We've been asked to bid on a police tender for a patrol drone that takes off and lands straight up but cruises on a wing. Crews would fly it from car parks and field edges to watch roads, crowds and search areas. They want at least an hour on patrol at 70 km/h or better, in light rain and winds up to 10 m/s. Take-off mass must stay under 12 kg and span under 3.3 m. The structure has to stand 4 g. Plan on 120 aircraft a year.

It travels in a patrol van with a load bay 1.7 m long, 1.2 m wide and 0.6 m high. The crew may take parts off for that, but only by hand and without tools. It should touch down at 1 m/s without damage and stand, fully rigged, on a 15° slope. People will be close to it during checks, so there must be a way to keep the motors dead while the electronics are live. The forces' power equipment is 44.4 V nominal, so stay with that. The camera must look from 15° above the horizon to straight down, stay level through 25° of bank either way, and leave room for another 50 g on its mount.

We're an ordinary small drone builder. We have machining, sheet work, woodwork, laminating, forming and printing in the house or nearby, and suppliers for moulding, casting, extrusions, composite stock, electronics and standard parts. Pick whatever suits. The tender examiners will go down the figures line by line, so tell me plainly which ones are proven on paper and which still need a test.

The designer's answer:

**1. What the figures ask for**

I size at the 12 kg limit, a weight of 118 N. My piece-by-piece sum for the aircraft is 10.8 kg before cables.

- Hover on four 432 mm rotors (0.586 m² of disc): 118^1.5 / √(2 × 1.225 × 0.586) = 1.07 kW ideal. At 60% overall efficiency that is 1.78 kW, or 40 A at 44.4 V.
- Cruise at 80 km/h with an assumed lift-to-drag ratio of 10: 11.8 N × 22.2 m/s / 0.6 = 437 W.
- Two 22.2 V, 16 Ah packs in series hold 710 Wh. Using 80% of that, less 89 Wh for three minutes of hover, leaves 479 Wh. With about 25 W for the electronics, that is 62 minutes of cruise.

**2. Separate motors for lift and cruise**

- A tail-sitter needs no second set of motors, but it stands with its wing upright. A 10 m/s wind puts 61 Pa × 0.5 m² × 1.2 = 37 N on it, about 0.75 m up: 28 N m. Feet 400 mm apart right it with 118 × 0.2 = 24 N m. It blows over.
- Tilting the front pair would save the cruise drive, about 0.35 kg, but puts two moving joints in the path of 45 N rotor loads.
- Four fixed lift rotors and one pusher have no tilting joint. I accept the drag of stopped rotors.

**3. A wing that flies slowly enough**

The span is 2,960 mm and the area 0.50 m². At 12 kg and 80 km/h the lift coefficient is 118 / (302 × 0.50) = 0.78. A 2 m span with similar chords gives 0.36 m² and needs 1.08, too near the stall.

**4. Keeping five discs apart**

- The booms stand 800 mm apart, with rotors about 408 mm ahead of and behind a point 60 mm aft of the leading edge, close to the centre of gravity. The rear discs clear the trailing edge by 52 mm; 20 inch rotors would leave 14 mm. Rotors of 13 inches would raise hover power to about 2.3 kW.
- The cruise axis is 452 mm up, so its 203 mm blades pass 20 mm above the tail boom's socket.
- Each lift rotor leans 2° away from the wing, so its thrust adds to its drag in yaw.

**5. Drives with torque in hand**

- In hover each lift motor carries 29.5 N at about 7,000 × √(29.5 / 45) = 5,700 rpm. If 85% of its 446 W reaches the shaft, that is 0.64 N m, against 0.7 rated. That is under a tenth in hand on guessed efficiencies, so a thrust stand has to confirm it. Full thrust is 4 × 45 = 180 N, 1.5 times the limit weight.
- The cruise motor turns at about 6,000 rpm at 80 km/h. With the same 85%, it needs 371 W / 628 rad/s = 0.59 N m, against 0.8 rated.
- An aileron at 90 km/h sees about 383 Pa × 0.0236 m² = 9 N, or 0.17 N m at the hinge. The servo is listed at 0.5 N m, but its 4 W at 400°/s is 0.57 N m before losses, so I count on only about 0.32 N m.
- Camera and added load, 95 g taken 10 mm off the gimbal's axis, ask 0.009 N m. I count on 0.03 N m from its motors, not the listed 0.06 peak.

**6. Splitting the wing for the van**

A joint on the centreline would sit in the greatest bending. I put the joints 520 mm out. The aircraft without its panels is 1,534 × 1,040 × 478 mm with the lift rotors turned along the booms and the pusher's blades level, and each panel is 1,150 mm long.

- A 20 × 16 carbon joiner slides 190 mm into the centre spar. At 4 g I take 115 N per panel, 370 mm beyond the joint: 42.6 N m / 464 mm³ = 92 MPa.
- The 24 × 20.1 centre spar sees 115 × 0.89 from the panel, plus 100 × 0.26 from the centre wing, less 41 × 0.40 for the boom's weight, or 112 N m at the middle: 112 N m / 689 mm³ = 162 MPa if it works alone. Two thirds of its plies lie at 45° for twist, so this needs a proof load.
- Beyond the joiner, the 15.9 × 14 tube sees about 76 N × 0.30 m = 23 N m, or 147 MPa on 157 mm³.
- A second 6 mm pin sets incidence. A grooved pin clicks under a sprung steel plate; pressing a pad under the wing frees it.

**7. Booms that carry lift in a tube**

Rotor load runs from a milled aluminium mount into a 20 × 18 carbon tube. The worst section is at the front saddle dowel: 45 N × 379 mm = 17 N m, about 80 MPa on the net section before the hole's stress concentration. A printed saddle passes the load to the wing, which two M4 screws hold it to; the other shells fair the tube and hold the controllers.

**8. Standing and landing**

Two bows of 7075-T6 strip, 3.42 mm thick, spring under the pod. The front feet stand 436 mm apart and the rear ones 400 mm. I put the centre of gravity 310 mm up and 143 mm ahead of the rear feet. Fully rigged, the aircraft tips backwards first, at 25°, or 23° once the legs give. Legs on the booms would stand wider but load the boom screws at every landing.

- A single outer panel sets the rear feet's width. At 180 mm apart they would let the aircraft tip sideways at about 11° with one panel on, and at under 4° with the packs out as well. At 400 mm it holds about 22° and 17°, the legs' give included.
- Without the packs the weight lies further aft. Feet straight under the rear bow would then let it tip backwards at about 14°. The legs taper toward their rear edge, which puts the feet 19 mm further aft and holds about 16°.
- At 470 MPa in the section through its screws, 84 mm³, a rear leg carries 39.4 N m / 183 mm = 215 N and gives about 68 mm. The pair takes 14.7 J. Less 5.6 J for the weight's fall, that stops the rear's 8.4 kg from 1.5 m/s.

**9. Rain and live electronics**

- An O-ring seals the camera bay, a foam gasket the well under the wing, and grommets the fairing's leads. The hatch's seam is open; a 2 mm coaming leads water away from the plugs and eight 6 mm holes drain the belly.
- An arming switch cuts the supply to all five motor controllers' inputs, while autopilot and servos stay live.

**10. How it is made at 120 a year**

- Wing skins and pod halves: vacuum-formed ABS, 1.0 and 1.5 mm. Laminate would be lighter, but 720 wing skins a year suit forming better than lay-up. Routed foam cores, bonded all over, keep the thin skins from buckling.
- Ribs, boom shells, fairing, fin, tailplane and pod fittings: sintered PA12. There are dozens of shapes, most needed 120 or 240 times, too few to repay moulds. Walls, bosses and cable ways come in one piece.
- Control surfaces: bevelled cedar strips. Rear spars: spruce.
- Bulkheads, floor frames, tray and shelf: laser-cut plywood.
- Leg bows: laser-cut and bent. Mounts and camera carrier: milled. Hardpoints, pins and firewall: turned.
- Dome: polycarbonate formed over a polished plug.

Bought: carbon tubes, motors, propellers, controllers, servos, packs, radios, autopilot, camera, converters and fasteners.

**11. Wiring**

The packs feed a power board with fused branches: 60 A for each boom and 40 A for cruise. Converters make 5 V and 12 V. The wing's leads run up through the well and behind the spar, and the tail's run in its boom, with plugs at the booms, panel joints and tail. Slack in the wing lets it be held over the pod while it is plugged in.

**12. Order of assembly**

1. Thread block and ribs on the centre spar, add cores, the lower skin, hardpoints and locks, close with the upper skin, then fit the fairing with its drive.
2. Build the outer panels; bond their pins with the panel pushed home, which lines them up.
3. Build each boom on its tube.
4. Bond fittings and frames into the starboard shell, close with the port shell, then fit electronics through hatch and well.
5. Add legs, camera unit and tail; bolt on the wing.
6. Load the packs, then add booms, panels and rotors. Last, plug in the packs and close the hatch.

For service, the camera unit comes out forward on two screws and each boom on two.

**13. Check against the tender**

- Under 12 kg: to be tested. My first estimate was 10 kg, but a piece-by-piece sum reaches 10.8 kg before cables.
- Span: met, 2.96 m against 3.3 m.
- Van: met, 1.53 × 1.04 × 0.48 m in a bay of 1.7 × 1.2 × 0.6 m; the two 1.15 m panels stand on edge in the 160 mm beside it.
- Taken apart by hand, without tools: met; only the outer panels come off.
- An hour at 70 km/h: to be tested; 62 minutes at 80 km/h on paper. Below a lift-to-drag ratio of 9.6 the hour is missed at that speed, so the stopped rotors' drag must be worked out first.
- 4 g: to be tested on the spars. The wing bolts' hold in the printed saddle is still to be worked out.
- 10 m/s wind: to be tested. Yaw is the weak axis, at roughly 0.036 N m per newton of thrust difference between the diagonal pairs. At 12 kg full thrust leaves 90 − 28 = 62 N, or 2.2 N m; a side wind on the fin alone asks 61 Pa × 0.035 m² × 1.2 × 0.78 m = 2.0 N m. The rotors have to lean further before release.
- Light rain: to be tested, the hatch first.
- 1 m/s touchdown: to be tested. I estimate that the rear bow springs back from 1.5 m/s. A one-footed landing also loads the arch under the rear wing bolts. A single rear leg takes 7.3 J; if all the rear's 4.2 + 5.6 J reaches it, it bends. How far roll relieves it must be calculated, and the bow strengthened if that isn't enough.
- 15° slope: met on paper, 23°, with the centre of gravity to be confirmed.
- Motors dead, electronics live: met. There is no main contactor; pulling either pack plug cuts everything.
- 44.4 V: met, two 22.2 V packs in series.
- Camera: the angles are met on paper, 20° up to 100° down from the pod's axis and ±30° roll. A gimbal that ended at 90° would miss straight down by the pod's nose-up angle. I estimate that the wing gains 0.098 of lift coefficient per degree, from −1.8°. At 12 kg the pod then flies 0.86 / 0.098 − 1.8 = 7° nose-up in a 25° turn at 80 km/h, and 1.02 / 0.098 − 1.8 = 9° level at 70 km/h. A 25° turn at 70 km/h would need 1.13, beyond the 1.08 I call too near the stall, so such turns must be flown at 80 km/h or faster. On patrol the autopilot is set to keep it between 5° nose-down and 10° nose-up. At 10° the line of sight straight down passes only 10 − 49 × tan 10° = 1.4 mm ahead of the nose's rim, so the rim shows in the rear of the picture. From the lens it starts about 3° behind the centre: the gimbal must move further ahead of the rim, in a deeper dome. How much it hides is to be tested, and so are the flight angles. The motors hold the extra 50 g on paper.
- 120 a year: not shown yet. The processes suit it, but machine hours per aircraft need adding up.

The aircraft stands least firmly while it is being rigged. With one panel on it holds 15° in every direction on paper, packs in or out, but with the packs out and the nose uphill only about 1° is left in hand. So packs still go in before the panels and come out after them. A crew can forget that order, so a tilt test with one panel on, packs in and out, comes before release.

design.py (build123d, millimetres) builds the pieces and their assembly, and ends with product, the parts list, where each made piece names the folder of its shop programs. Its other words: bodies: what moves as one, the first standing still; joins: how the copies of a body hold; joints: a tree, each at 0 in the pose drawn; stops: copies that meet at the end of a range; loops: pins that close a linkage; springs: their two ends; cables: drawn only; order: each copy with the way it comes from, and how far; show: about six seconds of the product at work; yearly: how many are made in a year; spec: the ratings, loads, sizes and flows of such a product; drives: what moves each axis; tools: tool points with their payload; balances: it walks, flies, swims or balances. Part 1 of 4:

FILE: design.py
"""Lift-plus-cruise VTOL patrol drone. x to port, y aft of the wing's leading edge, z up from the floor."""

import functools
import math
from bisect import bisect
from itertools import accumulate

from build123d import *


SIDES = {"port": 1, "starboard": -1}
BOND = 0.15  # glue line
SEAT_GAP = 0.7  # between a formed skin and what sits against it

WING_Z = 358
ROOT_CHORD, JOINT_CHORD, TIP_CHORD = 208, 194, 116
JOINT_X, SKIN_END_X = 520, 1420
TIP_ROWS = [(0, 1, 1), (25, 0.93, 0.9), (48, 0.72, 0.6), (60, 0.42, 0.2)]  # further out, share of chord, share of thickness
SKIN, SEAM, SKIN_SHORT = 1.0, 0.08, 0.3
NOSE, CROWN, WEDGE = {1: 0.05, -1: 0.035}, {1: 0.115, -1: 0.066}, {1: 0.17, -1: 0.085}  # section, above and below
SPAR_Y, SPAR_Z = 55, 3.6
SLEEVE, JOINER, OUTER_SPAR, TIP_SPAR = (24, 20.1), (20, 16), (15.9, 14), (13.9, 12)  # telescoping tubes: outside, inside
JOINER_X, OUTER_SPAR_X, TIP_SPAR_X = (330, 780), (690, 1040), (980, 1160)
PLY = 3
CENTRE_BLOCK_X, CENTRE_BEAM_W, BOOM_RIB_W, LOCK_RIB_W, ROOT_RIB_W, TIP_SPIGOT = 48, 12, 28, 36, 26, 12
CORE_GAP, CORE_R, SERVO_WINDOW = 0.5, 5, ((665, 733), (60, 150))  # glue line at a core's ends, its pockets' corners
CORE_CHANNELS = [((14, 38), 9), ((72, 84), 14.5), ((89, 128), 9), ((133, 160), 3.5)]  # y limits and top; the third takes the cables
CORE_POCKETS = {  # from below: x limits, y limits, top
    "centre": [*(((38, 396), *channel) for channel in CORE_CHANNELS), ((38, 150), (118, 148), 7)],  # the last takes the service loops
    "joint": [((404, 494), *channel) for channel in CORE_CHANNELS],
    "outer": [((536, 1000), (12, 40), 6.5), ((536, 680), (70, 107), 10), ((536, 660), (112, 146), 3.5), ((738, 1000), (70, 96), 7),
              ((1005, 1400), (12, 42), 5.5), ((1005, 1160), (67, 81), 7), ((1172, 1400), (47, 62), 6.5)]}
HARDPOINT_D, HARDPOINT_Z, HARDPOINT_FLANGE, HARDPOINT_BORES = 11, (-11.5, 1), (14, 1.5), {"wing": 5.5, "boom": 4.5}
WING_BOLTS = [(0, 12), (38, 158), (-38, 158)]
BOOM_SCREW_Y = (34, 160)
FAIRING_FEET, FOOT_Z = [(26, 82), (-26, 82), (0, 148)], 4
FOOT_SLOT, FOOT_SCREW_HOLE = (11.4, 10.4), 4.8  # length and width of each foot's seat; M4, ISO 273 coarse
CABLE_WELL, BEAM_HOLE = (30, 89, 136), (22, 8)  # half width, from and to y; the cables' way through the centre block's beams
GROMMETS, GROMMET_HOLE = [(x, 131) for x in (11, -11, 0)], 6  # for the cruise controller's leads
BOOM_PLUG_Y, WING_PLUG_Y, PLUG_Z, INCIDENCE_PIN = 102, 100, 2.5, (140, 2.4)
INCIDENCE_PIN_LINE, INCIDENCE_MOUTH = [(0, -14), (1, -14), (3, -8), (3, 17.5), (2.5, 18), (0, 18)], 9  # bullet nose and countersink catch a panel 2.4 degrees off

# Wing lock, from the pin's axis at the panel joint. Only the bolt's pad shows
LOCK_Y, LOCK_Z, LOCK_TRAVEL = 24, 2, 2
BOLT_X, BOLT_W, BOLT_TOP, PAD_X, PAD = (-31.5, -4.3), 12, 6, -20, (30, 16)
LOCK_PLATE_T, LOCK_PLATE_Z, LOCK_HOLE_D, LOCK_HOLE_Z = 1.21, (-11, BOLT_TOP), 7.6, -2.2
LOCK_PIN_D, LOCK_SPRING_X, LOCK_SPRING_D, LOCK_SPRING_Z, LOCK_DOWEL_X = 6, -22.5, 5, (-7.5, 8.5), (-16.8, -28.2)
LOCK_PIN = [(0, -13), (1, -13), (3, -8), (3, 21.5), (2.5, 22), (0, 22)]
LOCK_NOTCH, LOCK_GLUE_GROOVES = (1.5, (-5.85, -4)), [(2.5, (8, 9.85)), (2.5, (15, 16.85))]  # root radius, from and to

# Control surfaces, from the hinge line at the horn: x along it, y aft
FLAP_CHORD, FLAP_SLOPE, HINGE_HALF, HINGE_FACE, FLAP_END_GAP = 38, 0.1275, 5.83, -0.6, 2
FLAP_SECTION = [(0.9, 1.8), (3, 5.45), (FLAP_CHORD, 1), (FLAP_CHORD, -1), (3, -5.45), (0.9, -1.8)]
AILERON_HORN_X, AILERON, AILERON_HINGES = 722, (-20, 600), (25, 210, 395, 575)
ELEVATOR_HORN_X, ELEVATOR_HALF, ELEVATOR_HINGE_X = 22, 283, (50, 250)
RUDDER_HORN_Z, RUDDER, RUDDER_HINGES = 250, (-18, 160), (32, 140)
REAR_SPAR_W, REAR_SPAR_LAP, HINGE_D, HINGE_L = 12, 15, 3, 12
LINK, ARM, WING_SERVO_TILT = 36, 15, 4  # servo shaft to hinge; arm and horn
HORN_T, HORN_SLOT, HORN_EYE_R, LINK_SCREW_D = 2.28, (9, 23), 3.5, 2
BALL_R, BALL_W, ROD_END_L = 2.4, 3.5, 14
SERVO_CASE, SERVO_EARS = ((3.5, 39), (-24, 6), (-5, 5)), [(12, -27), (12, 9)]
SERVO_POCKET, COVER, COVER_Z, COVER_T = ((-6, 45), (-30.5, 12.5)), ((-9, 48), (-33.5, 15.5)), -7.3, 0.8
COVER_SCREWS = [(-3, -28), (42, -28), (22, 10)]

BOOM_X, BALANCE_Y, ROTOR_Y = 400, 60, 405
BOOM_TOP = WING_Z + HARDPOINT_Z[0]
BOOM_WALL, SADDLE_WALL, BOOM_SHAPE, BOOM_SEAM, SADDLE = 1.2, 1.6, (2.8, 2.4), 375, (-60, 140)
BOOM_ROWS = {  # y, half width, bottom, top
    "nose": [(-664, 14.5, -32, -3), (-560, 16.5, -37, -1.5), (-460, 18.5, -42, -0.3), (-BOOM_SEAM, 20, -45, 0)],
    "front arm": [(-BOOM_SEAM, 20, -45, 0), (-220, 21.7, -48.5, 0), (SADDLE[0], 22.5, -50, 0)],
    "saddle": [(SADDLE[0], 22.5, -50, 0), (40, 22.6, -50.2, 0), (SADDLE[1], 22.2, -49.5, 0)],
    "rear arm": [(SADDLE[1], 22.2, -49.5, 0), (260, 21.4, -47.8, 0), (BOOM_SEAM, 20, -45, 0)],
    "tail": [(BOOM_SEAM, 20, -45, 0), (460, 18, -41, 0), (560, 14.5, -32, 0), (686, 10.5, -21, 0)]}
BOOM_TUBE, BOOM_TUBE_Z, BOOM_PEGS, BOOM_PLUG = (20, 18), -29.5, [(16, -25), (-16, -25)], (18, 24, 14)
PEG_SLOT = (5.2, 4.2)  # length and width: the tube centres each arm, and its pegs only clock it
ROTOR_CANT = 2  # each rotor leans away from the wing, so that its thrust helps its drag to yaw the aircraft
ESC_Y, ESC_SIZE, ESC_FLOOR = 219, (19, 70, 12), -16.5
MOUNT_PLATE, MOUNT_WEB, MOUNT_SEAT_D = ((-15, 15), (-16, ROTOR_Y - BOOM_SEAM), (-3, 2)), (24, 16), 20.241  # the seat takes a 51/64 inch drill
MOUNT_WINDOW, MOUNT_HOLE_D, SHELL_SCREW = (11, 8, -12), 14, (22, -13)  # width, height, z; y, z
MOUNT_DOWEL_Y, TUBE_DOWEL_Y, DOWEL_D = 22, 383.5, 3  # cross dowels clock the mounts, the saddle and the fin on their tubes
LIFT_MOTOR_D, LIFT_MOTOR_H, LIFT_BOLT_CIRCLE, SHAFT_D, HUB_D, HUB_H = 57, 28, 25, 6, 20, 9
LIFT_BLADE = [(6, 13, 12, 7), (30, 21, 23, 5.5), (55, 35, 22, 4.6), (85, 41, 17.5, 3.8), (130, 34, 12.5, 2.7), (180, 22, 9, 1.7), (216, 9, 7.5, 0.8)]  # radius, chord, pitch angle, thickness
NUT_THREAD, LIFT_SHAFT_TOP = 12, LIFT_MOTOR_H + HUB_H + 10
ROTOR_NUT = [(0, 20), (2.5, 20), (4.2, 17), (4.9, 12), (4.9, 2.5), (6.5, 1.5), (6.5, 0), (0, 0)]
ROTORS = {"front port": (1, -1, 50, 1), "rear port": (1, 1, 0, -1), "front starboard": (-1, -1, -17, -1), "rear starboard": (-1, 1, 94, 1)}  # side, end, blade angle, sense from above

# Fairing and cruise drive
CRUISE_Z, FIREWALL_Y, NACELLE_END, NACELLE_BORE, CRUISE_ANGLE = 452, 203, 212, 44.2, 53
FAIRING_ROWS = [(18, 45, 338, 398, (2.2, 2), 368), (68, 46, 334, 412, (2.2, 2), 376), (100, 42, 332, 438, (2.2, 2), 391), (130, 36, 336, 466, (2.3, 2), 413),
                (155, 31, 352, 478, (2.3, 2), 433), (185, 27, 396, 478, (2.1, 2), 448), (NACELLE_END, 24.2, 427.8, 476.2, (2, 2), CRUISE_Z)]
FAIRING_WALL, FAIRING_FLOOR, FIREWALL_SCREW_Y = 1.6, 398, 4
LEAD_NOTCH = (9, 32)  # width, and depth below the axis: the motor's leads slide in along it
FIREWALL = [(0, 0), (21.5, 0), (22, 0.5), (22, 9), (24, 9), (24, 10), (20, 15), (0, 15)]
FIREWALL_BORE, FIREWALL_VENT_D, CRUISE_BOLT_CIRCLE, CRUISE_HUB = 20, 6, 30, 34
CRUISE_BLADE = [(6, 13, 15, 7), (30, 18, 38, 5.5), (55, 27, 36, 4.4), (90, 31, 25, 3.4), (130, 26, 18, 2.5), (170, 19, 14, 1.6), (203, 9, 12, 0.8)]

DOME_Y, DOME_Z, POD_WALL, POD_JOINT_Y, NOSE_RING_L, LIP, TRIM_R = -362, 245, 1.5, 160, 29, 7, 6.5
POD_ROWS = [(DOME_Y - 10, 47, 199, 291, (2, 2), DOME_Z), (DOME_Y, 49, 196, 294, (2, 2), DOME_Z), (-330, 56, 186, 304, (2.05, 2.1), 245), (-280, 65, 175, 317, (2.1, 2.3), 246), (-220, 72, 168, 330, (2.2, 2.5), 248),
            (-150, 76, 164, 341, (2.2, 2.6), 250), (-80, 73, 163, 350, (2.2, 2.7), 250), (-10, 65, 164, 354, (2.2, 2.8), 250), (60, 54, 168, 358, (2.4, 2.8), 248),
            (120, 45, 174, 362, (3, 2.6), 242), (170, 32, 182, 362, (3, 2.4), 234), (214, 14, 196, 362, (2.6, 2.2), 228)]
SADDLE_ROWS = [(2, 36, 330, 368, (2, 2.4), 361), (70, 42, 328, 368, (2, 2.4), 361), (150, 48, 328, 368, (2, 2.4), 361), (202, 42, 334, 368, (2, 2.4), 361)]  # under the wing
FRONT_FRAME_T, FRONT_FRAME_Z = 6, 334.5  # the saddle's cross frame at the front wing bolt, above the autopilot's leads
REAR_FRAME_Y, REAR_FRAME_ARCH = (147, 162), (44, 340, 12)  # the one at the rear pair; its arch's width, top and radius
FRAME_LEG_L, FRAME_LEG_PLAY, FRAME_LEG_GAP = 36, 1, 0.3  # the rear frame's legs: length below the sill; end play and epoxy-filled gap to the pod's tail
TAIL_BOOM, TAIL_BOOM_Z, TAIL_BOOM_Y, TAIL_BOLT_Y = (25, 23), 212, (176, 840), 245
TAIL_CONE, TAIL_BOLT_SEAT = [(0, 165), (24, 165), (17.5, 228), (15, 275), (0, 275)], 15.5
TAIL_SLIT, TAIL_BUNG_L, BUNG_CHANNEL_Z, FIN_DOWEL_Y = (1.5, 220), 86, 7, 800  # the clamping slit's width and start
SIGNAL_PLUG, SIGNAL_SOCKET_H, TAIL_PLUG_H = (8, 16), 14, 8  # at the panel joints, the tail boom and the fin's top
HATCH_Y, DECK_Z, HATCH_OPENING, HATCH_GAP = (-284, -18), (298, 326), ((-41, 41), (-272, -58)), 0.3
FINGER_ROOM = ((-51, 51), (-205, -95))  # in the hatch's sill, beside the packs
OPENING_R, COAMING_T, COAMING_H = 8, 1.2, 2  # the coaming leads rain from the hatch's seam forward along the sill and out
KNOB_THREAD, KNOB_RING = (5, 0.8, 12), (12, 1.6)  # diameter, pitch, length; seat of the O-ring that keeps the knob from working loose
KNOB_Y, KNOB_Z, KNOB_POST_Z, KNOB_D, KNOB_H, KNOB_STEM = -46, 355, 341, 30, 11, 22
KNOB_GROOVE = (1.6, (-7.9, -7.2))  # root radius, from and to: its clip keeps the knob in the hatch, which it then lifts
KNOB = [(0, -KNOB_STEM), (1.9, -KNOB_STEM), (2.5, 0.6 - KNOB_STEM), (2.5, 0), (KNOB_D / 2 - 1, 0), (KNOB_D / 2, 1), (KNOB_D / 2, KNOB_H - 1.5), (KNOB_D / 2 - 1.5, KNOB_H), (0, KNOB_H)]
GNSS = [(-200, 327), (-125, 338)]  # y, z of the seats in the hatch
PITOT_X, PITOT_Y, PITOT_Z, MAST_Y, MAST_SPIGOT_D, HOSE_D = -77, (-323, -278), 255, -274, 7, 2.4
AIR_WAYS, NIPPLE, NIPPLE_X = {"static": MAST_Y - 1.7, "ram": MAST_Y + 1.7}, (1.6, 1.1), (-70, -52)
ANTENNA_AT, ANTENNA_DROP, ANTENNA_L, ANTENNA_BOSS, JACK_NUT_H = (67, -190, 199), 29, 218, (12.7, 6.5), 2
SWITCH_AT, SWITCH_TURN, SWITCH_GRIP, SWITCH_GASKET = (-68.5, -36, 250), 7.4, 1.64, 0.85  # the gasket as squeezed
SOCKET_SEAT_X, PACK_SOCKET_Y, PACK_SOCKET_Z, PACK_PLUG, PACK_PLUG_PITCH = 61, (-206, -158), 258, (14, 28, 20), 14
AIR_INLETS, LEG_PAD = [(14, -322, 180), (14, -308, 176)], (24, 16, 181)  # half width, half length, top
DRAIN_D, DRAIN_X, DRAINS = 6, 14, [(-234, 166), (-173, 162), (-68, 160), (-53, 160)]  # y, z under the low point of each bay of the belly
PAD_LAND = 1.2  # the least thickness at the leg pad's rims; filled epoxy fairs them into the belly
NOSE_BULKHEAD_Y, FLOOR_FRAME_Y, REAR_BULKHEAD_Y, KEEL_W, KEEL_WEB = -292, (-228, -62), 60, 20, (3, 8)
SHELF_BEARER_Y = 104
TRAY_Z, TRAY_HALF, TRAY_FRONT, STRAP_Y, STRAP_W, STRAP_T = 185, 42, -104, -80, 25, 1.2
DATALINK, DATALINK_Y, DATALINK_Z, DATALINK_LEAD_Y = (60, 66, 16), -140, 171, -204
PACK = (76, 190, 51)
SHELF_Z, SHELF_HALF, SHELF_Y, WELL = 303, 33, (-14, 146), ((-32, 32), (24, 146))
WELL_NOSE = (30, 18)  # half width and length of the well's front end, where the saddle is narrow
WELL_GASKET = (36.5, (19, 157), 4, 1)  # half width, from and to y, width and thickness of the tape
BOARD_Y, BOARD, BOARD_T, BOARD_HOLES, SPACER_H = 94, (60, 98), 1.6, [(x, y) for x in (-26, 26) for y in (-45, 3.5, 45)], 8
BOARD_Z = SHELF_Z + PLY + SPACER_H
BOARD_PLUGS, BOARD_INLET = [(x, 3.5) for x in (17, -17, 0)], [(0, 42.5), (15, 42.5)]  # port boom, starboard boom, cruise; plus, minus
XT60, XT60_PITCH = (8, 16, 12), 7.2
CONVERTER, CONVERTERS = (25.4, 10.2), {"Servo converter": (14, -18.1), "Payload converter": (-14, -18.1)}  # 1 x 1 inch modules
BOARD_LEADS = {"autopilot": (-11.5, -45.2), "payload": (4, -45.2), "servos": (15.5, -45.2), "throttles": (-12.5, -37.5), "arming": (-24, -37.5)}
SERVO_FEEDS = (-3, 0, 3)  # the servo rail's pairs of cores, side by side
AUTOPILOT_Y, DAMPERS, DAMPER_H = 20, [(x, y) for x in (-18, 18) for y in (-12, 12)], 6
AUTOPILOT, PILOT_PLUGS, PILOT_PLUG_Y = (54, 36, 16), {"harness": ((9, 34, 8), -9), "aileron": ((8, 16, 8), 17.5)}, 12  # size and x of each plug, on top and under the wing's well

LEG_T, LEG_R, FOOT_R = 3.42, 18, 3.2
LEG_EDGE = 0.3  # the cut edges are broken by this much, which is left out of the solid
LEG_PLAIN = 16  # each end of a leg's slant stays parallel, for the bend or the foot
FRONT_BOW_Y, FRONT_BOW, FRONT_BOW_W, FRONT_BOW_HOLES = -272, [(0, 170), (66, 170), (210, 45), (218, 3.52)], (30, 12), [(x, y) for x in (-15, 15) for y in (-7, 7)]
REAR_BOW_Y, REAR_BOW, REAR_BOW_W, REAR_BOW_HOLES = 186, [(0, 178), (32, 178), (200, 4.39)], (52, 12), [(y, x) for x, y in FRONT_BOW_HOLES]  # it springs back from 1.5 m/s
REAR_FOOT_AFT = 19  # from the bow's middle: without its packs, the aircraft would otherwise tip back on a slope
BELLY_PLATE, BELLY_PLATE_Z, REAR_PLATE_Z = (44, 26, 4.76), 182, 187

# Camera unit
DOME_R, DOME_WALL, DOME_SKIRT = 45, 1.2, 8
BAY_BORE, BAY_BACK, BAY_SCREWS, BAY_SCREW_Y, BAY_PAD_R, BAY_SCREW_R = 45.75, 35.04, (60, -60), 20, 45.6, 49
GIMBAL_Y, BASE_T, BASE_SCREW_Z = -10, 3, 35.5  # the axes cross ahead of the dome's rim, so that the camera sees straight down
ROLL_STOP, ROLL_POST, PITCH_STOPS, PITCH_PIN, PITCH_PIN_D = 35, (24, 5), (-25, 105), (-5, 8), 2  # degrees; a post's radius from the axis and its diameter; degrees; y, z
GIMBAL_MOTOR_D, GIMBAL_MOTOR_H, GIMBAL_ROTOR_HOLE, GIMBAL_BASE_HOLE = 27, 12, 7, 9
BEARING_SEAT_D, CABLE_HOLE_D = 7.03, 5  # a 683 bearing, in retaining compound
YOKE_T, YOKE_R, YOKE_W, YOKE_X, YOKE_BACK = 3.04, 4, 22, (-19, 30), 30
CARRIER_X, CARRIER_Y, CARRIER_H, CARRIER_WALL, CARRIER_R, CAMERA_HOLES = 18, (-8, 14), 24, 3, 3.5, [(-8, 0), (8, 0)]

# Tail, from the hinge line
HINGE_Y, TAILPLANE_Z, TAIL_WALL = 892, 430, 1.0
TAILPLANE_RUN, TAILPLANE_JOINT_X, TAILPLANE_TIP_X = (113, 68), 74, 286  # leading edge to hinge at the root and where the tip begins
TAILPLANE_TIP_ROWS = [(0, 1, 1), (11, 0.96, 0.9), (19, 0.86, 0.6), (22, 0.7, 0.22)]
FIN_RUN, FIN_TOP = (150, 106), 420
TAIL_SCREW_Y, TAIL_DOWEL_Y, TAIL_CABLE_Y, TAIL_JOINER_Y, TAIL_JOINER, TAIL_JOINER_HALF, TAIL_PIN_Y = (-93, -22), -62, -42, -78, (8, 6), 125, -12
FIN_SOCKET = [(0, -160), (13.8, -160), (14.5, -140), (14.5, -50), (10.5, 10), (4, 38), (0, 38)]
COMPASS, COMPASS_AT = (20, 20, 5), (-3.5, -85, 125)  # sunk in the fin's starboard face, far from the drives' currents

ADD, CUT, KEEP = Mode.ADD, Mode.SUBTRACT, Mode.INTERSECT
X, Y, Z = Vector(1, 0, 0), Vector(0, 1, 0), Vector(0, 0, 1)
STANDING = (Align.CENTER, Align.CENTER, Align.MIN)
ALONG_Y = Plane((0, 0, 0), x_dir=Y, z_dir=Z)


# Features


def facing(at, way):
    """A place whose z points along way."""
    return Location(Plane(at, z_dir=way))


def block(x, y, z, mode=ADD, r=0):
    """A box between three pairs of limits; r rounds its upright edges."""
    with BuildSketch(Plane.XY.offset(min(z))) as plan:
        with Locations((sum(x) / 2, sum(y) / 2)):
            size = abs(x[1] - x[0]), abs(y[1] - y[0])
            RectangleRounded(*size, r) if r else Rectangle(*size)
    extrude(plan.sketch, abs(z[1] - z[0]), mode=mode)


def rounds(d, starts, way, length, mode=CUT):
    """Bores, or bosses, from each start along way."""
    with Locations([facing(at, way) for at in starts]):
        Cylinder(d / 2, length, align=STANDING, mode=mode)


def prism(plane, points, length, mode=ADD, both=False):
    """A polygon on a plane, drawn out along its normal."""
    outline = Face(Wire.make_polygon([plane.from_local_coords(p) for p in points]))
    extrude(outline, length, dir=plane.z_dir, both=both, mode=mode)


def turned(profile, at=(0, 0, 0), way=Z, mode=ADD):
    """A profile of (radius, height), revolved about way."""
    plane = Plane(at, z_dir=way)
    revolve(Face(Wire.make_polygon([plane.from_local_coords((r, 0, h)) for r, h in profile])), Axis(at, way), mode=mode)


def countersink(d, at, way):
    """A 90 degree lead-in, d across at its mouth."""
    turned([(0, -1), (d / 2 + 1, -1), (0, d / 2)], at, way, CUT)


def around(d, count, start=45):
    """Points on a bolt circle."""
    return [(d / 2 * math.cos(a := math.radians(start + 360 * k / count)), d / 2 * math.sin(a)) for k in range(count)]


def pm(half, middle=0):
    return middle - half, middle + half


def mirrored(piece):
    with BuildPart() as twin:
        add(piece.mirror(Plane.YZ))
    return twin.part


def bent_strip(outer, t, r):
    """The section of a strip that bends to the right along its outer line; r is the inside radius."""
    points = [Vector(p) for p in outer]
    normals = [(b - a).normalized().cross(Z) for a, b in zip(points, points[1:])]
    inner = [p + (a + b) * (t / (1 + a.dot(b))) for p, a, b in zip(points, normals[:1] + normals, normals + normals[-1:])]
    with BuildSketch() as strip:
        with BuildLine():
            FilletPolyline(points, radius=r + t)
            FilletPolyline(inner, radius=r)
            Line(points[0], inner[0])
            Line(points[-1], inner[-1])
        make_face()
    return strip.sketch


# Sculpted bodies


def cross_section(x, y0, y1, z0, z1, n, mid):
    """The outline across X at x: y0 to y1 wide at height mid, z0 to z1 high. n, above and below: 2 an ellipse, 3 full."""
    y, half, edges = (y0 + y1) / 2, (y1 - y0) / 2, []
    for high, power in zip((z1 - mid, z0 - mid), n):
        turns = [k * math.pi / 400 for k in range(401)]
        rise = [abs(math.sin(t)) ** (2 / power) if 0 < k < 400 else 0 for k, t in enumerate(turns)]
        fine = [Vector(x, y + half * math.copysign(abs(math.cos(t)) ** (2 / power), math.cos(t)), mid + high * r) for t, r in zip(turns, rise)]
        run = [0, *accumulate((b - a).length for a, b in zip(fine, fine[1:]))]
        spots = [(bisect(run, s := run[-1] * k / 12) - 1, s) for k in range(1, 12)]
        points = [fine[0], *(fine[i] + (fine[i + 1] - fine[i]) * ((s - run[i]) / (run[i + 1] - run[i])) for i, s in spots), fine[-1]]
        ways = [Vector(0, 0, way * high).normalized() * (run[-1] / 12) for way in (1, -1)]
        edges.append(Edge.make_spline(points, ways, parameters=list(range(13)), scale=False))
    return Wire(edges)


def rounded(row, depth, how):
    """Rows that close an end over depth: a "dome", or a barrel about "z"."""
    x, y0, y1, z0, z1, n, mid = row
    out = []
    for f in (0.12, 0.2, 0.3, 0.4, 0.5, 0.6, 0.7, 0.8, 0.87, 0.93, 0.97, 0.99, 1):
        fz = f if how == "dome" else 1 - (1 - f) ** 4 * 0.1
        out.append((x + depth * (1 - math.sqrt(1 - f * f)), y0 * f, y1 * f, mid + (z0 - mid) * fz, mid + (z1 - mid) * fz, n, mid))
    return out


def even(rows, count):
    """Rows at even steps, on curves that pass through the given ones and never overshoot them."""
    flat = [(*r[:5], *r[5], r[6]) for r in rows]
    steps = [math.hypot(b[0] - a[0], max(abs(v - u) for u, v in zip(a[1:5], b[1:5]))) for a, b in zip(flat, flat[1:])]
    rates = [[(v - u) / h for u, v in zip(a, b)] for a, b, h in zip(flat, flat[1:], steps)]
    slopes = [rates[0], *([2 * p * q / (p + q) if p * q > 0 else 0 for p, q in zip(a, b)] for a, b in zip(rates, rates[1:])), rates[-1]]
    out = []
    for i in range(count):
        s, k = i * sum(steps) / (count - 1), 0
        while k < len(steps) - 1 and s > steps[k]:
            s, k = s - steps[k], k + 1
        t, h = s / steps[k], steps[k]
        r = [(1 + 2 * t) * (1 - t) ** 2 * a + t * (1 - t) ** 2 * h * p + t * t * (3 - 2 * t) * b + t * t * (t - 1) * h * q for a, b, p, q in zip(flat[k], flat[k + 1], slopes[k], slopes[k + 1])]
        out.append((*r[:5], (r[5], r[6]), r[7]))
    return out


@functools.cache
def body(rows, wall=0.0, start=None, end=None, past=1.0, count=30):
    """A smooth solid along y through rows; with wall, the room inside it, which runs past a square end. start, end: (depth, how) closes that end."""
    rows = [(y, -half, half, z0, z1, n, mid) for y, half, z0, z1, n, mid in rows]
    near = [(rows[max(k - 1, 0)], rows[min(k + 1, len(rows) - 1)]) for k in range(len(rows))]
    fuller = lambda n, size: 1 / (0.5 - math.log2((size * 2 ** (0.5 - 1 / n) - wall) / (size - wall)))  # keeps the wall even in the corners
    rows = [(r[0], *(r[i] + wall * math.hypot(1, (b[i] - a[i]) / (b[0] - a[0])) * (1 if i % 2 else -1) for i in range(1, 5)), tuple(fuller(n, r[2]) for n in r[5]), r[6]) for r, (a, b) in zip(rows, near)]
    for way, how in ((1, start), (-1, end)):
        first, *rest = rows[::way]
        first = (first[0] + way * (wall if how else -past * bool(wall)), *first[1:])
        rows = ((rounded(first, way * (how[0] - wall), how[1]) if how else [first]) + rest)[::way]
    return Solid.make_loft([ALONG_Y * cross_section(*r) for r in even(rows, count)])


# Wing


def chord(x):
    if abs(x) <= JOINT_X:
        return ROOT_CHORD - (ROOT_CHORD - JOINT_CHORD) * (x / JOINT_X) ** 2
    return JOINT_CHORD - (JOINT_CHORD - TIP_CHORD) * (abs(x) - JOINT_X) / (SKIN_END_X - JOINT_X)


def foil(x, side, inset=0.0, seam=SEAM, short=0):
    """The upper (1) or lower (-1) line of the wing's section: five poles of its nose, then the end of its straight wedge."""
    c = chord(x)
    wedge = lambda y: (y, SEAM + SKIN - inset + WEDGE[side] * (c - SKIN - y))
    poles = [(inset, seam), (inset, NOSE[side] * c - 1.6 * inset), (0.12 * c - 1.5 * inset, CROWN[side] * c - 0.85 * inset), wedge(0.36 * c), wedge(0.62 * c), wedge(c - SKIN - short)]
    return [Vector(x, y, side * z) for y, z in poles]


def foil_edges(poles):
    return [Edge.make_bezier(*poles[:-1]), Edge.make_line(*poles[-2:])]


def foil_wire(upper, lower):
    return Wire([*foil_edges(upper), Edge.make_line(upper[-1], lower[-1]), *foil_edges(lower)])


def wing_section(x, inset=SKIN + BOND, short=18):
    return foil_wire(foil(x, 1, inset, 0, short), foil(x, -1, inset, 0, short))


def wing_room(x0, x1):
    """The room between the skins, less the glue line."""
    return Solid.make_loft([wing_section(x) for x in (x0, x1)], ruled=True)


@functools.cache
def wing_seat(x, gap=SEAT_GAP):
    """The wing's section at x with a gap round it, 120 wide."""
    return Solid.extrude(Face(wing_section(x, -gap, 0)), X * 120).moved(Pos(-x - 60, 0, 0))


def skin_section(x, side):
    outer, inner = foil(x, side), foil(x, side, SKIN)
    tail = inner[-1] + Y * SKIN
    return Wire([*foil_edges(outer), Edge.make_bezier(outer[-1], outer[-1] + Y * SKIN, tail), Edge.make_line(tail, inner[-1]), *foil_edges(inner), Edge.make_line(inner[0], outer[0])])


CENTRE_STATIONS = (SKIN_SHORT - JOINT_X, 0, JOINT_X - SKIN_SHORT)
OUTER_STATIONS = (JOINT_X + SKIN_SHORT, SKIN_END_X - SKIN_SHORT)
SWEEP = math.degrees(math.atan((JOINT_CHORD - TIP_CHORD) / (SKIN_END_X - JOINT_X)))
DROOP = (WEDGE[1] - WEDGE[-1]) / 2
WINDOW_R = 2


def aileron_hinge(side=1):
    """The hinge line at the aileron's horn, from the wing's leading edge."""
    at = Pos(side * AILERON_HORN_X, chord(AILERON_HORN_X) - FLAP_CHORD / math.cos(math.radians(SWEEP)), DROOP * (FLAP_CHORD - SKIN))
    return at * Rot(0, 0, -side * SWEEP) * Rot(-math.degrees(math.atan(DROOP)), 0, 0)


def servo_seat(hinge, tilt=0):
    return hinge * Rot(tilt, 0, 0) * Pos(0, -LINK, 0)


def centre_skin_cuts(side):
    """Holes and windows of the centre skins, in plan."""
    half, front, back = CABLE_WELL
    with BuildSketch() as cuts:
        with Locations(WING_BOLTS):
            Circle(4.75 if side > 0 else HARDPOINT_D / 2 + 0.3)
        with Locations([(x, y) for x in pm(BOOM_X) for y in BOOM_SCREW_Y]):
            Circle(4 if side > 0 else HARDPOINT_D / 2 + 0.3)
        with Locations(FAIRING_FEET):
            Circle(5.5 if side > 0 else 4.25)
        if side > 0:
            with Locations(GROMMETS):
                Circle(GROMMET_HOLE / 2)
        else:
            with Locations((0, (front + back) / 2)):
                RectangleRounded(2 * half, back - front, 4)
            with Locations([(x, BOOM_PLUG_Y) for x in pm(BOOM_X)]):
                RectangleRounded(20, 26, WINDOW_R)
            with Locations([(x, LOCK_Y) for x in pm(JOINT_X)]):
                RectangleRounded(2 * (1 - BOLT_X[0]), BOLT_W + 2, WINDOW_R)
    return cuts.sketch


def outer_skin_cuts(side):
    """The aileron's bay and, below, the servo's window, in plan."""
    hinge = aileron_hinge()
    window = (servo_seat(hinge, WING_SERVO_TILT) * Pos(-sum(COVER[0]) / 2, sum(COVER[1]) / 2, COVER_Z)).position
    bay = (hinge * Pos(sum(AILERON) / 2, HINGE_FACE + 21, 0)).position
    with BuildSketch() as cuts:
        with Locations((bay.X, bay.Y)):
            RectangleRounded(AILERON[1] - AILERON[0] + 2 * FLAP_END_GAP, 42, WINDOW_R, rotation=-SWEEP)
        if side < 0:
            with Locations((window.X, window.Y)):
                RectangleRounded(COVER[0][1] - COVER[0][0] + 1, COVER[1][1] - COVER[1][0] + 1, 3.5, rotation=-SWEEP)
    return cuts.sketch


@functools.cache
def wing_skin(stations, side, cuts):
    with BuildPart() as skin:
        add(Solid.make_loft([skin_section(x, side) for x in stations]))
        extrude(cuts(side), 40, both=True, mode=CUT)
    return skin.part


def make_centre_upper_skin():
    return wing_skin(CENTRE_STATIONS, 1, centre_skin_cuts)


def make_centre_lower_skin():
    return wing_skin(CENTRE_STATIONS, -1, centre_skin_cuts)


def make_port_upper_skin():
    return wing_skin(OUTER_STATIONS, 1, outer_skin_cuts)


def make_port_lower_skin():
    return wing_skin(OUTER_STATIONS, -1, outer_skin_cuts)


def make_starboard_upper_skin():
    return mirrored(make_port_upper_skin())


def make_starboard_lower_skin():
    return mirrored(make_port_lower_skin())


CORES = {  # from and to x; each tube with the x at which its groove ends
    "centre": ((CENTRE_BLOCK_X + CORE_GAP, BOOM_X - BOOM_RIB_W / 2 - CORE_GAP), [(SLEEVE, BOOM_X)]),
    "joint": ((BOOM_X + BOOM_RIB_W / 2 + CORE_GAP, JOINT_X - LOCK_RIB_W - CORE_GAP), [(SLEEVE, JOINT_X)]),
    "outer": ((JOINT_X + ROOT_RIB_W + CORE_GAP, SKIN_END_X - TIP_SPIGOT - CORE_GAP), [(JOINER, JOINER_X[1]), (OUTER_SPAR, OUTER_SPAR_X[1]), (TIP_SPAR, TIP_SPAR_X[1])])}


def core_ends(name):
    """The x of each end of a core, and of the section that it has there: the short joint core doesn't taper, and so fits both sides."""
    span = CORES[name][0]
    return [(x, span[1] if name == "joint" else x) for x in span]


def core_windows():
    """The outer core's openings in plan: one for the rear spar and the aileron, one for the servo's frame."""
    at, (x, y) = (aileron_hinge() * Pos(sum(AILERON) / 2, HINGE_FACE - REAR_SPAR_W - CORE_GAP + 20, 0)).position, SERVO_WINDOW
    with BuildSketch() as bay:
        with Locations((at.X, at.Y)):
            RectangleRounded(AILERON[1] - AILERON[0] + 2 * (REAR_SPAR_LAP + CORE_R), 40, CORE_R, rotation=-SWEEP)
    with BuildSketch() as window:
        with Locations((sum(x) / 2, sum(y) / 2)):
            RectangleRounded(x[1] - x[0], y[1] - y[0], CORE_R)
    return bay.sketch, window.sketch


@functools.cache
def make_core(name):  # rigid foam, bonded all over: it keeps the skins from buckling and backs their seam
    (root, _), tubes = CORES[name]
    with BuildPart() as core:
        add(Solid.make_loft([wing_section(section).moved(Pos(x - section, 0, 0)) for x, section in core_ends(name)], ruled=True))
        for (d, _), end in tubes:
            with BuildSketch(Plane.YZ.offset(end)) as groove:
                with Locations((SPAR_Y, SPAR_Z - 15)):
                    SlotCenterToCenter(30, d + 2 * BOND, rotation=90)
            extrude(groove.sketch, root - 1 - end, mode=CUT)
            revolve(groove.sketch.face().split(Plane.XZ.offset(-SPAR_Y)), Axis((end, SPAR_Y, 0), Z), 180, mode=CUT)
        for x, y, top in CORE_POCKETS[name]:
            block(x, y, (-20, top), CUT, r=CORE_R)
        if name == "outer":
            for window in core_windows():
                extrude(window, 30, both=True, mode=CUT)
    return core.part


def make_port_centre_core():
    return make_core("centre")


def make_starboard_centre_core():
    return mirrored(make_core("centre"))


def make_joint_core():
    return make_core("joint")


def make_port_outer_core():
    return make_core("outer")


def make_starboard_outer_core():
    return mirrored(make_core("outer"))


def hardpoint_seats(points):
    """Stepped bores: each bush goes in from above and hangs on its flange."""
    shoulders = [(x, y, HARDPOINT_Z[1] - HARDPOINT_FLANGE[1]) for x, y in points]
    rounds(HARDPOINT_D + 0.2, shoulders, -Z, 20)
    rounds(HARDPOINT_FLANGE[0] + 0.4, shoulders, Z, 30)


def spar_bore(tube):
    rounds(tube[0] + 0.2, [(-600, SPAR_Y, SPAR_Z)], X, 1200)


def make_centre_block():  # two full-depth beams tie the rear wing bolts to the spar
    _, front, back = CABLE_WELL
    inside, middle = CENTRE_BLOCK_X - CENTRE_BEAM_W, sum(y for _, y in FAIRING_FEET) / len(FAIRING_FEET)
    with BuildPart() as centre:
        extrude(Face(wing_section(CENTRE_BLOCK_X)).moved(Pos(-2 * CENTRE_BLOCK_X, 0, 0)), 2 * CENTRE_BLOCK_X, dir=X)
        block(pm(inside), (front, back + 2), pm(30), CUT, r=6)
        block(pm(17), (SPAR_Y + 17, front + 5), pm(30), CUT, r=4)
        block(pm(28), (FAIRING_FEET[2][1] + 8, 200), pm(30), CUT, r=4)
        for side in SIDES.values():
            block((side * 11, side * (CENTRE_BLOCK_X - 4)), (8, SPAR_Y - 17), pm(30), CUT, r=4)
        with BuildSketch(Plane.YZ):
            with Locations((WING_PLUG_Y, PLUG_Z)):
                SlotOverall(*BEAM_HOLE)
        extrude(amount=60, both=True, mode=CUT)
        spar_bore(SLEEVE)
        hardpoint_seats(WING_BOLTS)
        with BuildSketch(Plane.XY.offset(FOOT_Z)):  # three slots that point at one centre locate the fairing, however its feet have shrunk
            for x, y in FAIRING_FEET:
                with Locations((x, y)):
                    SlotOverall(*FOOT_SLOT, rotation=math.degrees(math.atan2(y - middle, x)))
        extrude(amount=30, mode=CUT)
        rounds(FOOT_SCREW_HOLE, [(x, y, FOOT_Z) for x, y in FAIRING_FEET], -Z, 30)
        rounds(8, [(x, y, FOOT_Z - 5) for x, y in FAIRING_FEET], -Z, 30)
    return centre.part


def make_boom_rib():
    half = BOOM_RIB_W / 2
    with BuildPart() as rib:
        extrude(Face(wing_section(BOOM_X + half)).moved(Pos(-BOOM_X - BOOM_RIB_W, 0, 0)), BOOM_RIB_W, dir=X)
        for y in ((-5, BOOM_SCREW_Y[0] - 10), (SPAR_Y + 16, BOOM_PLUG_Y - 15), (BOOM_PLUG_Y + 15, BOOM_SCREW_Y[1] - 10), (BOOM_SCREW_Y[1] + 10, 200)):
            block(pm(half - 4.5), y, pm(30), CUT, r=3)
        block(pm(9.15), pm(12.15, BOOM_PLUG_Y), (-20, 8), CUT)
        block(pm(20), pm(10, BOOM_PLUG_Y), (-1, 6), CUT)
        rounds(7, [(-20, BOOM_PLUG_Y + 22, PLUG_Z)], X, 40)
        spar_bore(SLEEVE)
        hardpoint_seats([(0, y) for y in BOOM_SCREW_Y])
    return rib.part


@functools.cache
def make_port_lock_rib():  # the centre panel's end rib, with the lock's housing
    with BuildPart() as rib:
        add(wing_room(JOINT_X - LOCK_RIB_W, JOINT_X).moved(Pos(-JOINT_X, 0, 0)))
        block((-50, -14), (SPAR_Y - 17, 200), pm(30), CUT, r=3)
        for y in ((SPAR_Y + 15, WING_PLUG_Y - 11), (WING_PLUG_Y + 11, INCIDENCE_PIN[0] - 7), (INCIDENCE_PIN[0] + 7, 200)):
            block((-50, -4), y, pm(30), CUT, r=3)
        block((BOLT_X[0] - 0.3, BOLT_X[1] + 0.3), pm(BOLT_W / 2 + 0.25, LOCK_Y), (-20, LOCK_Z + LOCK_SPRING_Z[1]), CUT)
        rounds(LOCK_PIN_D + 0.3, [(0, LOCK_Y, LOCK_Z)], -X, 5)
        rounds(2.1, [(x, LOCK_Y + 12, LOCK_Z) for x in LOCK_DOWEL_X], -Y, 40)
        rounds(6.2, [(0, *INCIDENCE_PIN)], -X, 20)
        countersink(INCIDENCE_MOUTH, (0, *INCIDENCE_PIN), -X)
        block((-20, 1), pm(8.15, WING_PLUG_Y), pm(4.15, PLUG_Z), CUT)
        spar_bore(SLEEVE)
    return rib.part


def make_starboard_lock_rib():
    return mirrored(make_port_lock_rib())


@functools.cache
def make_port_root_rib():
    with BuildPart() as rib:
        add(wing_room(JOINT_X, JOINT_X + ROOT_RIB_W).moved(Pos(-JOINT_X, 0, 0)))
        for y in ((-10, LOCK_Y - 7), (LOCK_Y + 7, SPAR_Y - 13), (SPAR_Y + 13, WING_PLUG_Y - 11), (WING_PLUG_Y + 11, INCIDENCE_PIN[0] - 7), (INCIDENCE_PIN[0] + 7, 200)):
            block((4, 50), y, pm(30), CUT, r=3)
        block((14, 50), pm(14, WING_PLUG_Y), pm(30), CUT)
        rounds(LOCK_PIN_D + 0.15, [(0, LOCK_Y, LOCK_Z)], X, LOCK_PIN[-1][1])
        rounds(6.15, [(0, *INCIDENCE_PIN)], X, INCIDENCE_PIN_LINE[-1][1])
        block((-1, 20), pm(8.15, WING_PLUG_Y), pm(4.15, PLUG_Z), CUT)
        spar_bore(JOINER)
    return rib.part


def make_starboard_root_rib():
    return mirrored(make_port_root_rib())


def tip_loft(upper, lower, rows, pivot):
    """A section that shrinks about y = pivot as it goes out along x."""
    return Solid.make_loft([foil_wire(*([Vector(p.X + out, pivot + (p.Y - pivot) * long, p.Z * thick) for p in line] for line in (upper, lower))) for out, long, thick in rows])


@functools.cache
def make_port_wing_tip():
    with BuildPart() as tip:
        add(tip_loft(*(foil(SKIN_END_X, side, 0, 0) for side in (1, -1)), TIP_ROWS, 70).moved(Pos(-SKIN_END_X, 0, 0)))
        extrude(Face(wing_section(SKIN_END_X)).moved(Pos(-SKIN_END_X, 0, 0)), TIP_SPIGOT, dir=-X)
        add(tip_loft(*(foil(SKIN_END_X, side, 2.4, 0, 24) for side in (1, -1)), [(-13, 1, 1), (10, 0.98, 0.98), (44, 0.74, 0.62)], 70).moved(Pos(-SKIN_END_X, 0, 0)), mode=CUT)
    return tip.part


def make_starboard_wing_tip():
    return mirrored(make_port_wing_tip())


def make_hardpoint(bore):  # the bolt draws its flange down on the wing, so no flight load rests on its potting
    r, h = HARDPOINT_D / 2, HARDPOINT_Z[1] - HARDPOINT_Z[0]
    rim, under = HARDPOINT_FLANGE[0] / 2, h - HARDPOINT_FLANGE[1]
    with BuildPart() as bush:
        turned([(0, 0), (r - 0.4, 0), (r, 0.4), (r, under), (rim, under), (rim, h), (0, h)])
        Hole(bore / 2)
    return bush.part


def make_wing_hardpoint():
    return make_hardpoint(HARDPOINT_BORES["wing"])


def make_boom_hardpoint():
    return make_hardpoint(HARDPOINT_BORES["boom"])


def make_lock_bolt():  # its spring, between two dowels, holds it square with 7.5 N
    with BuildPart() as bolt:
        block(BOLT_X, pm(BOLT_W / 2), (-15, BOLT_TOP))
        with BuildSketch(Plane.XY.offset(-24)):
            with Locations((PAD_X, 0)):
                SlotOverall(*PAD)
        extrude(amount=9)
        fillet(bolt.edges().group_by(Axis.Z)[0], 7)
        block((BOLT_X[1] - LOCK_PLATE_T, 0), pm(10), (LOCK_PLATE_Z[0], 10), CUT)
        rounds(LOCK_HOLE_D + 1.4, [(0, 0, -LOCK_TRAVEL / 2)], -X, 14)
        rounds(LOCK_SPRING_D + 0.6, [(LOCK_SPRING_X, 0, LOCK_SPRING_Z[0])], Z, 20)
        with BuildSketch(Plane.XZ):
            with Locations([(x, -LOCK_TRAVEL / 2) for x in LOCK_DOWEL_X]):
                RectangleRounded(2.6, 2 + LOCK_TRAVEL, 0.8)
        extrude(amount=10, both=True, mode=CUT)
    return bolt.part


def make_lock_plate():
    with BuildPart() as plate:
        with BuildSketch(Plane.YZ.offset(BOLT_X[1] - LOCK_PLATE_T)):
            with Locations((0, sum(LOCK_PLATE_Z) / 2)):
                RectangleRounded(BOLT_W, LOCK_PLATE_Z[1] - LOCK_PLATE_Z[0], 1)
            with Locations((0, LOCK_HOLE_Z)):
                Circle(LOCK_HOLE_D / 2, mode=CUT)
        extrude(amount=LOCK_PLATE_T)
    return plate.part


def make_lock_pin():
    with BuildPart() as pin:
        turned(LOCK_PIN)
        for root, (low, high) in (LOCK_NOTCH, *LOCK_GLUE_GROOVES):
            turned([(root, low), (LOCK_PIN_D, low), (LOCK_PIN_D, high), (root, high)], mode=CUT)
    return pin.part


def make_incidence_pin():
    with BuildPart() as pin:
        turned(INCIDENCE_PIN_LINE)
    return pin.part


def make_lock_spring():
    return tube((LOCK_SPRING_D, LOCK_SPRING_D - 1), LOCK_SPRING_Z[1] - LOCK_SPRING_Z[0])



ELEVATOR = (-ELEVATOR_HALF - ELEVATOR_HORN_X, ELEVATOR_HALF - ELEVATOR_HORN_X)
ELEVATOR_HINGES = tuple(side * x - ELEVATOR_HORN_X for x in ELEVATOR_HINGE_X for side in (1, -1))
REAR_SPAR = (AILERON[0] - REAR_SPAR_LAP, AILERON[1] + REAR_SPAR_LAP)
REAR_SPAR_SECTION = [(y, side * (HINGE_HALF - SKIN - BOND - FLAP_SLOPE * y)) for side in (1, -1) for y in (HINGE_FACE, HINGE_FACE - REAR_SPAR_W)[::side]]


def make_flap(span, hinges):
    with BuildPart() as flap:
        prism(Plane.YZ.offset(span[0]), FLAP_SECTION, span[1] - span[0])
        rounds(HINGE_D + 0.1, [(x, 0, 0) for x in hinges], Y, HINGE_L + 1.5)
        with BuildSketch():
            with Locations((0, sum(HORN_SLOT) / 2)):
                SlotOverall(HORN_SLOT[1] - HORN_SLOT[0], HORN_T + 0.1, rotation=90)
        extrude(amount=10, both=True, mode=CUT)
    return flap.part


def make_aileron():
    return make_flap(AILERON, AILERON_HINGES)


def make_elevator():
    return make_flap(ELEVATOR, ELEVATOR_HINGES)


def make_rudder():
    return make_flap(RUDDER, RUDDER_HINGES)


def make_rear_spar():
    with BuildPart() as spar:
        prism(Plane.YZ.offset(REAR_SPAR[0]), REAR_SPAR_SECTION, REAR_SPAR[1] - REAR_SPAR[0])
        rounds(HINGE_D + 0.1, [(x, 0, 0) for x in AILERON_HINGES], -Y, 20)
    return spar.part


def make_horn():
    under = lambda y: (y, -HINGE_HALF - 0.1 + FLAP_SLOPE * y)
    front, back = HORN_SLOT[0] + 1, HORN_SLOT[1] - 1
    with BuildPart() as horn:
        with BuildSketch(Plane.YZ):
            with BuildLine():
                Polyline((-2.1, -ARM + 2.8), under(front - 3), under(front), (front, 2.5), (back, 2.5), under(back), under(back + 4), (back + 4, -4), (1.7, -ARM - 3.06))
                ThreePointArc((1.7, -ARM - 3.06), (-HORN_EYE_R, -ARM), (-2.1, -ARM + 2.8))
            make_face()
        extrude(amount=HORN_T / 2, both=True)
        rounds(LINK_SCREW_D, [(-2, 0, -ARM)], X, 4)
    return horn.part


def make_servo_cover():
    with BuildPart() as cover:
        block(*COVER, pm(COVER_T / 2), r=3)
        block((-5, 2), pm(9), pm(1), CUT, r=1)
        rounds(2.4, [(x, y, -1) for x, y in COVER_SCREWS], Z, 2)
    return cover.part


@functools.cache
def servo_bay(hand, grown=0.0):
    """The servo's pocket with the seat of its cover; hand -1 has the case toward -x. Grown, it is the pocket's wall."""
    across = lambda pair, more=0: (hand * (pair[0] - more), hand * (pair[1] + more))
    with BuildPart() as bay:
        if grown:
            block(across(COVER[0], grown), (COVER[1][0] - grown, COVER[1][1] + grown), pm(20), r=3)
        else:
            block(across(SERVO_POCKET[0]), SERVO_POCKET[1], (-20, 5.3), r=2)
            for x, y in SERVO_EARS:
                block(across(pm(4, x)), pm(3.1, y + math.copysign(0.5, y)), (1, 6), CUT)
            for x, y in COVER_SCREWS:
                block(across(pm(3.5, x)), pm(3.5, y), (-20, 6), CUT)
            block(across(COVER[0], 0.2), (COVER[1][0] - 0.2, COVER[1][1] + 0.2), (-20, COVER_Z), r=3)
            rounds(1.7, [(hand * x, y, 0) for x, y in SERVO_EARS], Z, 6.3, ADD)
            rounds(1.7, [(hand * x, y, COVER_Z - 1) for x, y in COVER_SCREWS], Z, 8, ADD)
    return bay.part

@functools.cache
def make_port_servo_frame():  # about the servo's shaft
    seat = servo_seat(aileron_hinge(), WING_SERVO_TILT)
    with BuildPart() as frame:
        add(servo_bay(-1, 1.5))
        add(wing_room(AILERON_HORN_X - 70, AILERON_HORN_X + 30).moved(seat.inverse()), mode=KEEP)
        block((-COVER[0][1], -COVER[0][0]), COVER[1], (COVER_Z, 0), r=3)
        block((-COVER[0][1] - 5, -COVER[0][0] + 5), (COVER[1][0] + 2, COVER[1][1] - 12), (7, 30), CUT)
        add(servo_bay(-1), mode=CUT)
        rounds(5, [(-SERVO_POCKET[0][1] + 1, -9, 0)], -X, 10)
    return frame.part


def make_starboard_servo_frame():
    return mirrored(make_port_servo_frame())


# Booms


def boom_body(name, wall=0.0, past=-2.0):
    rows = tuple((y, half, z0, z1, BOOM_SHAPE, (z0 + z1) / 2) for y, half, z0, z1 in BOOM_ROWS[name])
    ends = {"nose": dict(start=(42, "dome"), count=40), "tail": dict(end=(34, "dome"), count=40)}
    return body(rows, wall, past=past, **ends.get(name, dict(count=6)))


def boom_ways():
    """The carbon tube's bore, through every former."""
    rounds(BOOM_TUBE[0] + 0.2, [(0, -500, BOOM_TUBE_Z)], Y, 1000)


def former_window(y):
    block(pm(13), pm(4, y), (-16, -7), CUT)


CANT = Pos(0, ROTOR_Y - TUBE_DOWEL_Y, BOOM_TUBE_Z) * Rot(ROTOR_CANT, 0, 0) * Pos(0, -MOUNT_DOWEL_Y, -BOOM_TUBE_Z)
SEAT_WAY = Vector(0, -math.cos(math.radians(ROTOR_CANT)), math.sin(math.radians(ROTOR_CANT)))
SEAT_MOUTH = Vector(0, MOUNT_DOWEL_Y, BOOM_TUBE_Z) - SEAT_WAY * (MOUNT_WEB[1] / 2)


def station(end):
    """A rotor's place on the boom's top line, the wing toward +y; end is -1 ahead of the wing."""
    return Pos(0, end * ROTOR_Y, 0) * Rot(0, 0, 90 + 90 * end)


def clear_mount(end, y, z, wide=60):
    """Cuts a box whose limits are in a motor mount's own coordinates."""
    with Locations(station(end) * CANT * Pos(0, sum(y) / 2, sum(z) / 2)):
        Box(wide, y[1] - y[0], z[1] - z[0], mode=CUT)


def make_boom_saddle():
    screws = [(0, y - BALANCE_Y, 0) for y in BOOM_SCREW_Y]
    plug, floor = BOOM_PLUG_Y - BALANCE_Y, -BOOM_PLUG[2] - BOND
    with BuildPart() as room:
        add(boom_body("saddle", SADDLE_WALL, -3.5))
        for _, y, _ in screws:
            block(pm(6), pm(7, y), (BOOM_TUBE_Z, 5), CUT, r=3)
            block(pm(30), pm(2.5, y), (-60, -17), CUT)
        block(pm(11), pm(14, plug), (floor - 1.5, 5), CUT)
    with BuildPart() as saddle:
        add(boom_body("saddle"))
        with BuildSketch(Plane.XY.offset(-4)):
            with Locations((0, 42)):
                SlotOverall(180, 24, rotation=90)
        extrude(amount=12)
        add(wing_seat(BOOM_X - 20).moved(Pos(0, -BALANCE_Y, WING_Z - BOOM_TOP)), mode=CUT)
        add(room.part, mode=CUT)
        rounds(HARDPOINT_D + 0.6, screws, Z, 20)
        rounds(5, screws, -Z, 11)
        rounds(DOWEL_D + 0.1, screws[:1], -Z, 15 - BOOM_TUBE_Z)
        block(pm(BOOM_PLUG[0] / 2 + BOND), pm(BOOM_PLUG[1] / 2 + BOND, plug), (floor, 20), CUT)
        block(pm(6.5), pm(24, plug), (floor, 20), CUT, r=2)  # the plug goes in with its leads on
        boom_ways()
        for y in SADDLE:
            former_window(y)
            with BuildSketch(Plane.XZ.offset(-y)):
                with Locations(BOOM_PEGS):
                    SlotOverall(*PEG_SLOT)
            extrude(amount=5, both=True, mode=CUT)
    return saddle.part


def make_boom_arm(name, end):
    """The shell between wing and motor, with the speed controller's recess."""
    half, long = ESC_SIZE[0] / 2 + 0.5, ESC_SIZE[1] / 2 + 3
    scoop = end * (ESC_Y - long)
    with BuildPart() as room:
        add(boom_body(name, BOOM_WALL))
        block(pm(half + BOOM_WALL), (scoop - end * 18, end * (ESC_Y + long + BOOM_WALL)), (ESC_FLOOR - 1.5, 5), CUT, r=3)
    with BuildPart() as arm:
        add(boom_body(name))
        add(room.part, mode=CUT)
        block(pm(half), pm(long, end * ESC_Y), (ESC_FLOOR, 5), CUT, r=2)
        rounds(30, [(0, scoop + end * 6, 7.5)], (0, -end, 0.32), 30)
        block(pm(7.5), pm(long + 22, end * ESC_Y), (ESC_FLOOR + 0.5, -9.5), CUT)
        rounds(3, [(0, SADDLE[end > 0] + end * 5, -46)], -Z, 6)  # drain
        block(pm(11.5), pm(1.5, end * (BOOM_SEAM + 1)), (-18, -2.5))  # a pad that the leaning mount stops on
        clear_mount(end, (0, MOUNT_PLATE[1][1] + BOND), (-19, 5))
        block(pm(4.5), pm(3, end * (BOOM_SEAM - 7)), (-5, 5), CUT, r=2)  # for the motor's leads
        for x, z in BOOM_PEGS:
            turned([(0, -1), (2, -1), (2, 3.5), (1.5, 4), (0, 4)], (x, SADDLE[end > 0], z), Y * -end)
        boom_ways()
        former_window(SADDLE[end > 0])
    return arm.part


def make_front_boom_arm():
    return make_boom_arm("front arm", -1)


def make_rear_boom_arm():
    return make_boom_arm("rear arm", 1)


def make_boom_end(name, end):
    """The pointed shell that slides over a motor mount."""
    _, y, z = (station(end) * CANT * Pos(0, *SHELL_SCREW)).position
    with BuildPart() as room:
        add(boom_body(name, BOOM_WALL, 1.0))
        for side in SIDES.values():
            block((side * (MOUNT_WEB[0] / 2 + 0.1), side * 30), pm(6, y), pm(5, z), CUT)
    with BuildPart() as shell:
        add(boom_body(name))
        add(room.part, mode=CUT)
        clear_mount(end, (MOUNT_PLATE[1][0] - 0.3, 50), (MOUNT_PLATE[2][0] - 0.3, 8))
        clear_mount(end, (MOUNT_PLATE[1][1] - MOUNT_WEB[1] - 0.5, 50), (MOUNT_PLATE[2][0] - 2.2, 8), MOUNT_WEB[0] + 3)
        rounds(3.4, [(-30, y, z)], X, 60)
        for side in SIDES.values():
            rounds(6.4, [(side * 16.5, y, z)], X * side, 10)
    return shell.part


def make_boom_nose():
    return make_boom_end("nose", -1)


def make_boom_tail():
    return make_boom_end("tail", 1)


def make_motor_mount():  # about the motor's axis, the wing toward +y
    back, top = MOUNT_PLATE[1][1], MOUNT_PLATE[2][1]
    with BuildPart() as mount:
        with BuildSketch(Plane.XZ.offset(-back)) as section:
            with Locations((0, BOOM_TUBE_Z)):
                Circle(MOUNT_WEB[0] / 2)
                Rectangle(MOUNT_WEB[0], -BOOM_TUBE_Z, align=(Align.CENTER, Align.MIN))
            with Locations((0, sum(MOUNT_PLATE[2]) / 2)):
                Rectangle(2 * MOUNT_PLATE[0][1], MOUNT_PLATE[2][1] - MOUNT_PLATE[2][0])
            fillet([v for v in section.vertices() if abs(v.X) == MOUNT_WEB[0] / 2 and v.Y == MOUNT_PLATE[2][0]], 2.1)
            with Locations((0, MOUNT_WINDOW[2])):
                SlotOverall(*MOUNT_WINDOW[:2], mode=CUT)
        extrude(amount=MOUNT_WEB[1])
        block(*MOUNT_PLATE)
        rounds(MOUNT_SEAT_D, [SEAT_MOUTH - SEAT_WAY], SEAT_WAY, MOUNT_WEB[1] + 2)
        countersink(MOUNT_SEAT_D + 1.2, SEAT_MOUTH, SEAT_WAY)
        rounds(DOWEL_D + 0.03, [(-20, MOUNT_DOWEL_Y, BOOM_TUBE_Z)], X, 40)
        rounds(MOUNT_HOLE_D, [(0, 0, top)], -Z, 6)
        rounds(3.4, [(x, y, top) for x, y in around(LIFT_BOLT_CIRCLE, 4)], -Z, 6)
        rounds(3, [(-20, *SHELL_SCREW)], X, 40)
    return mount.part
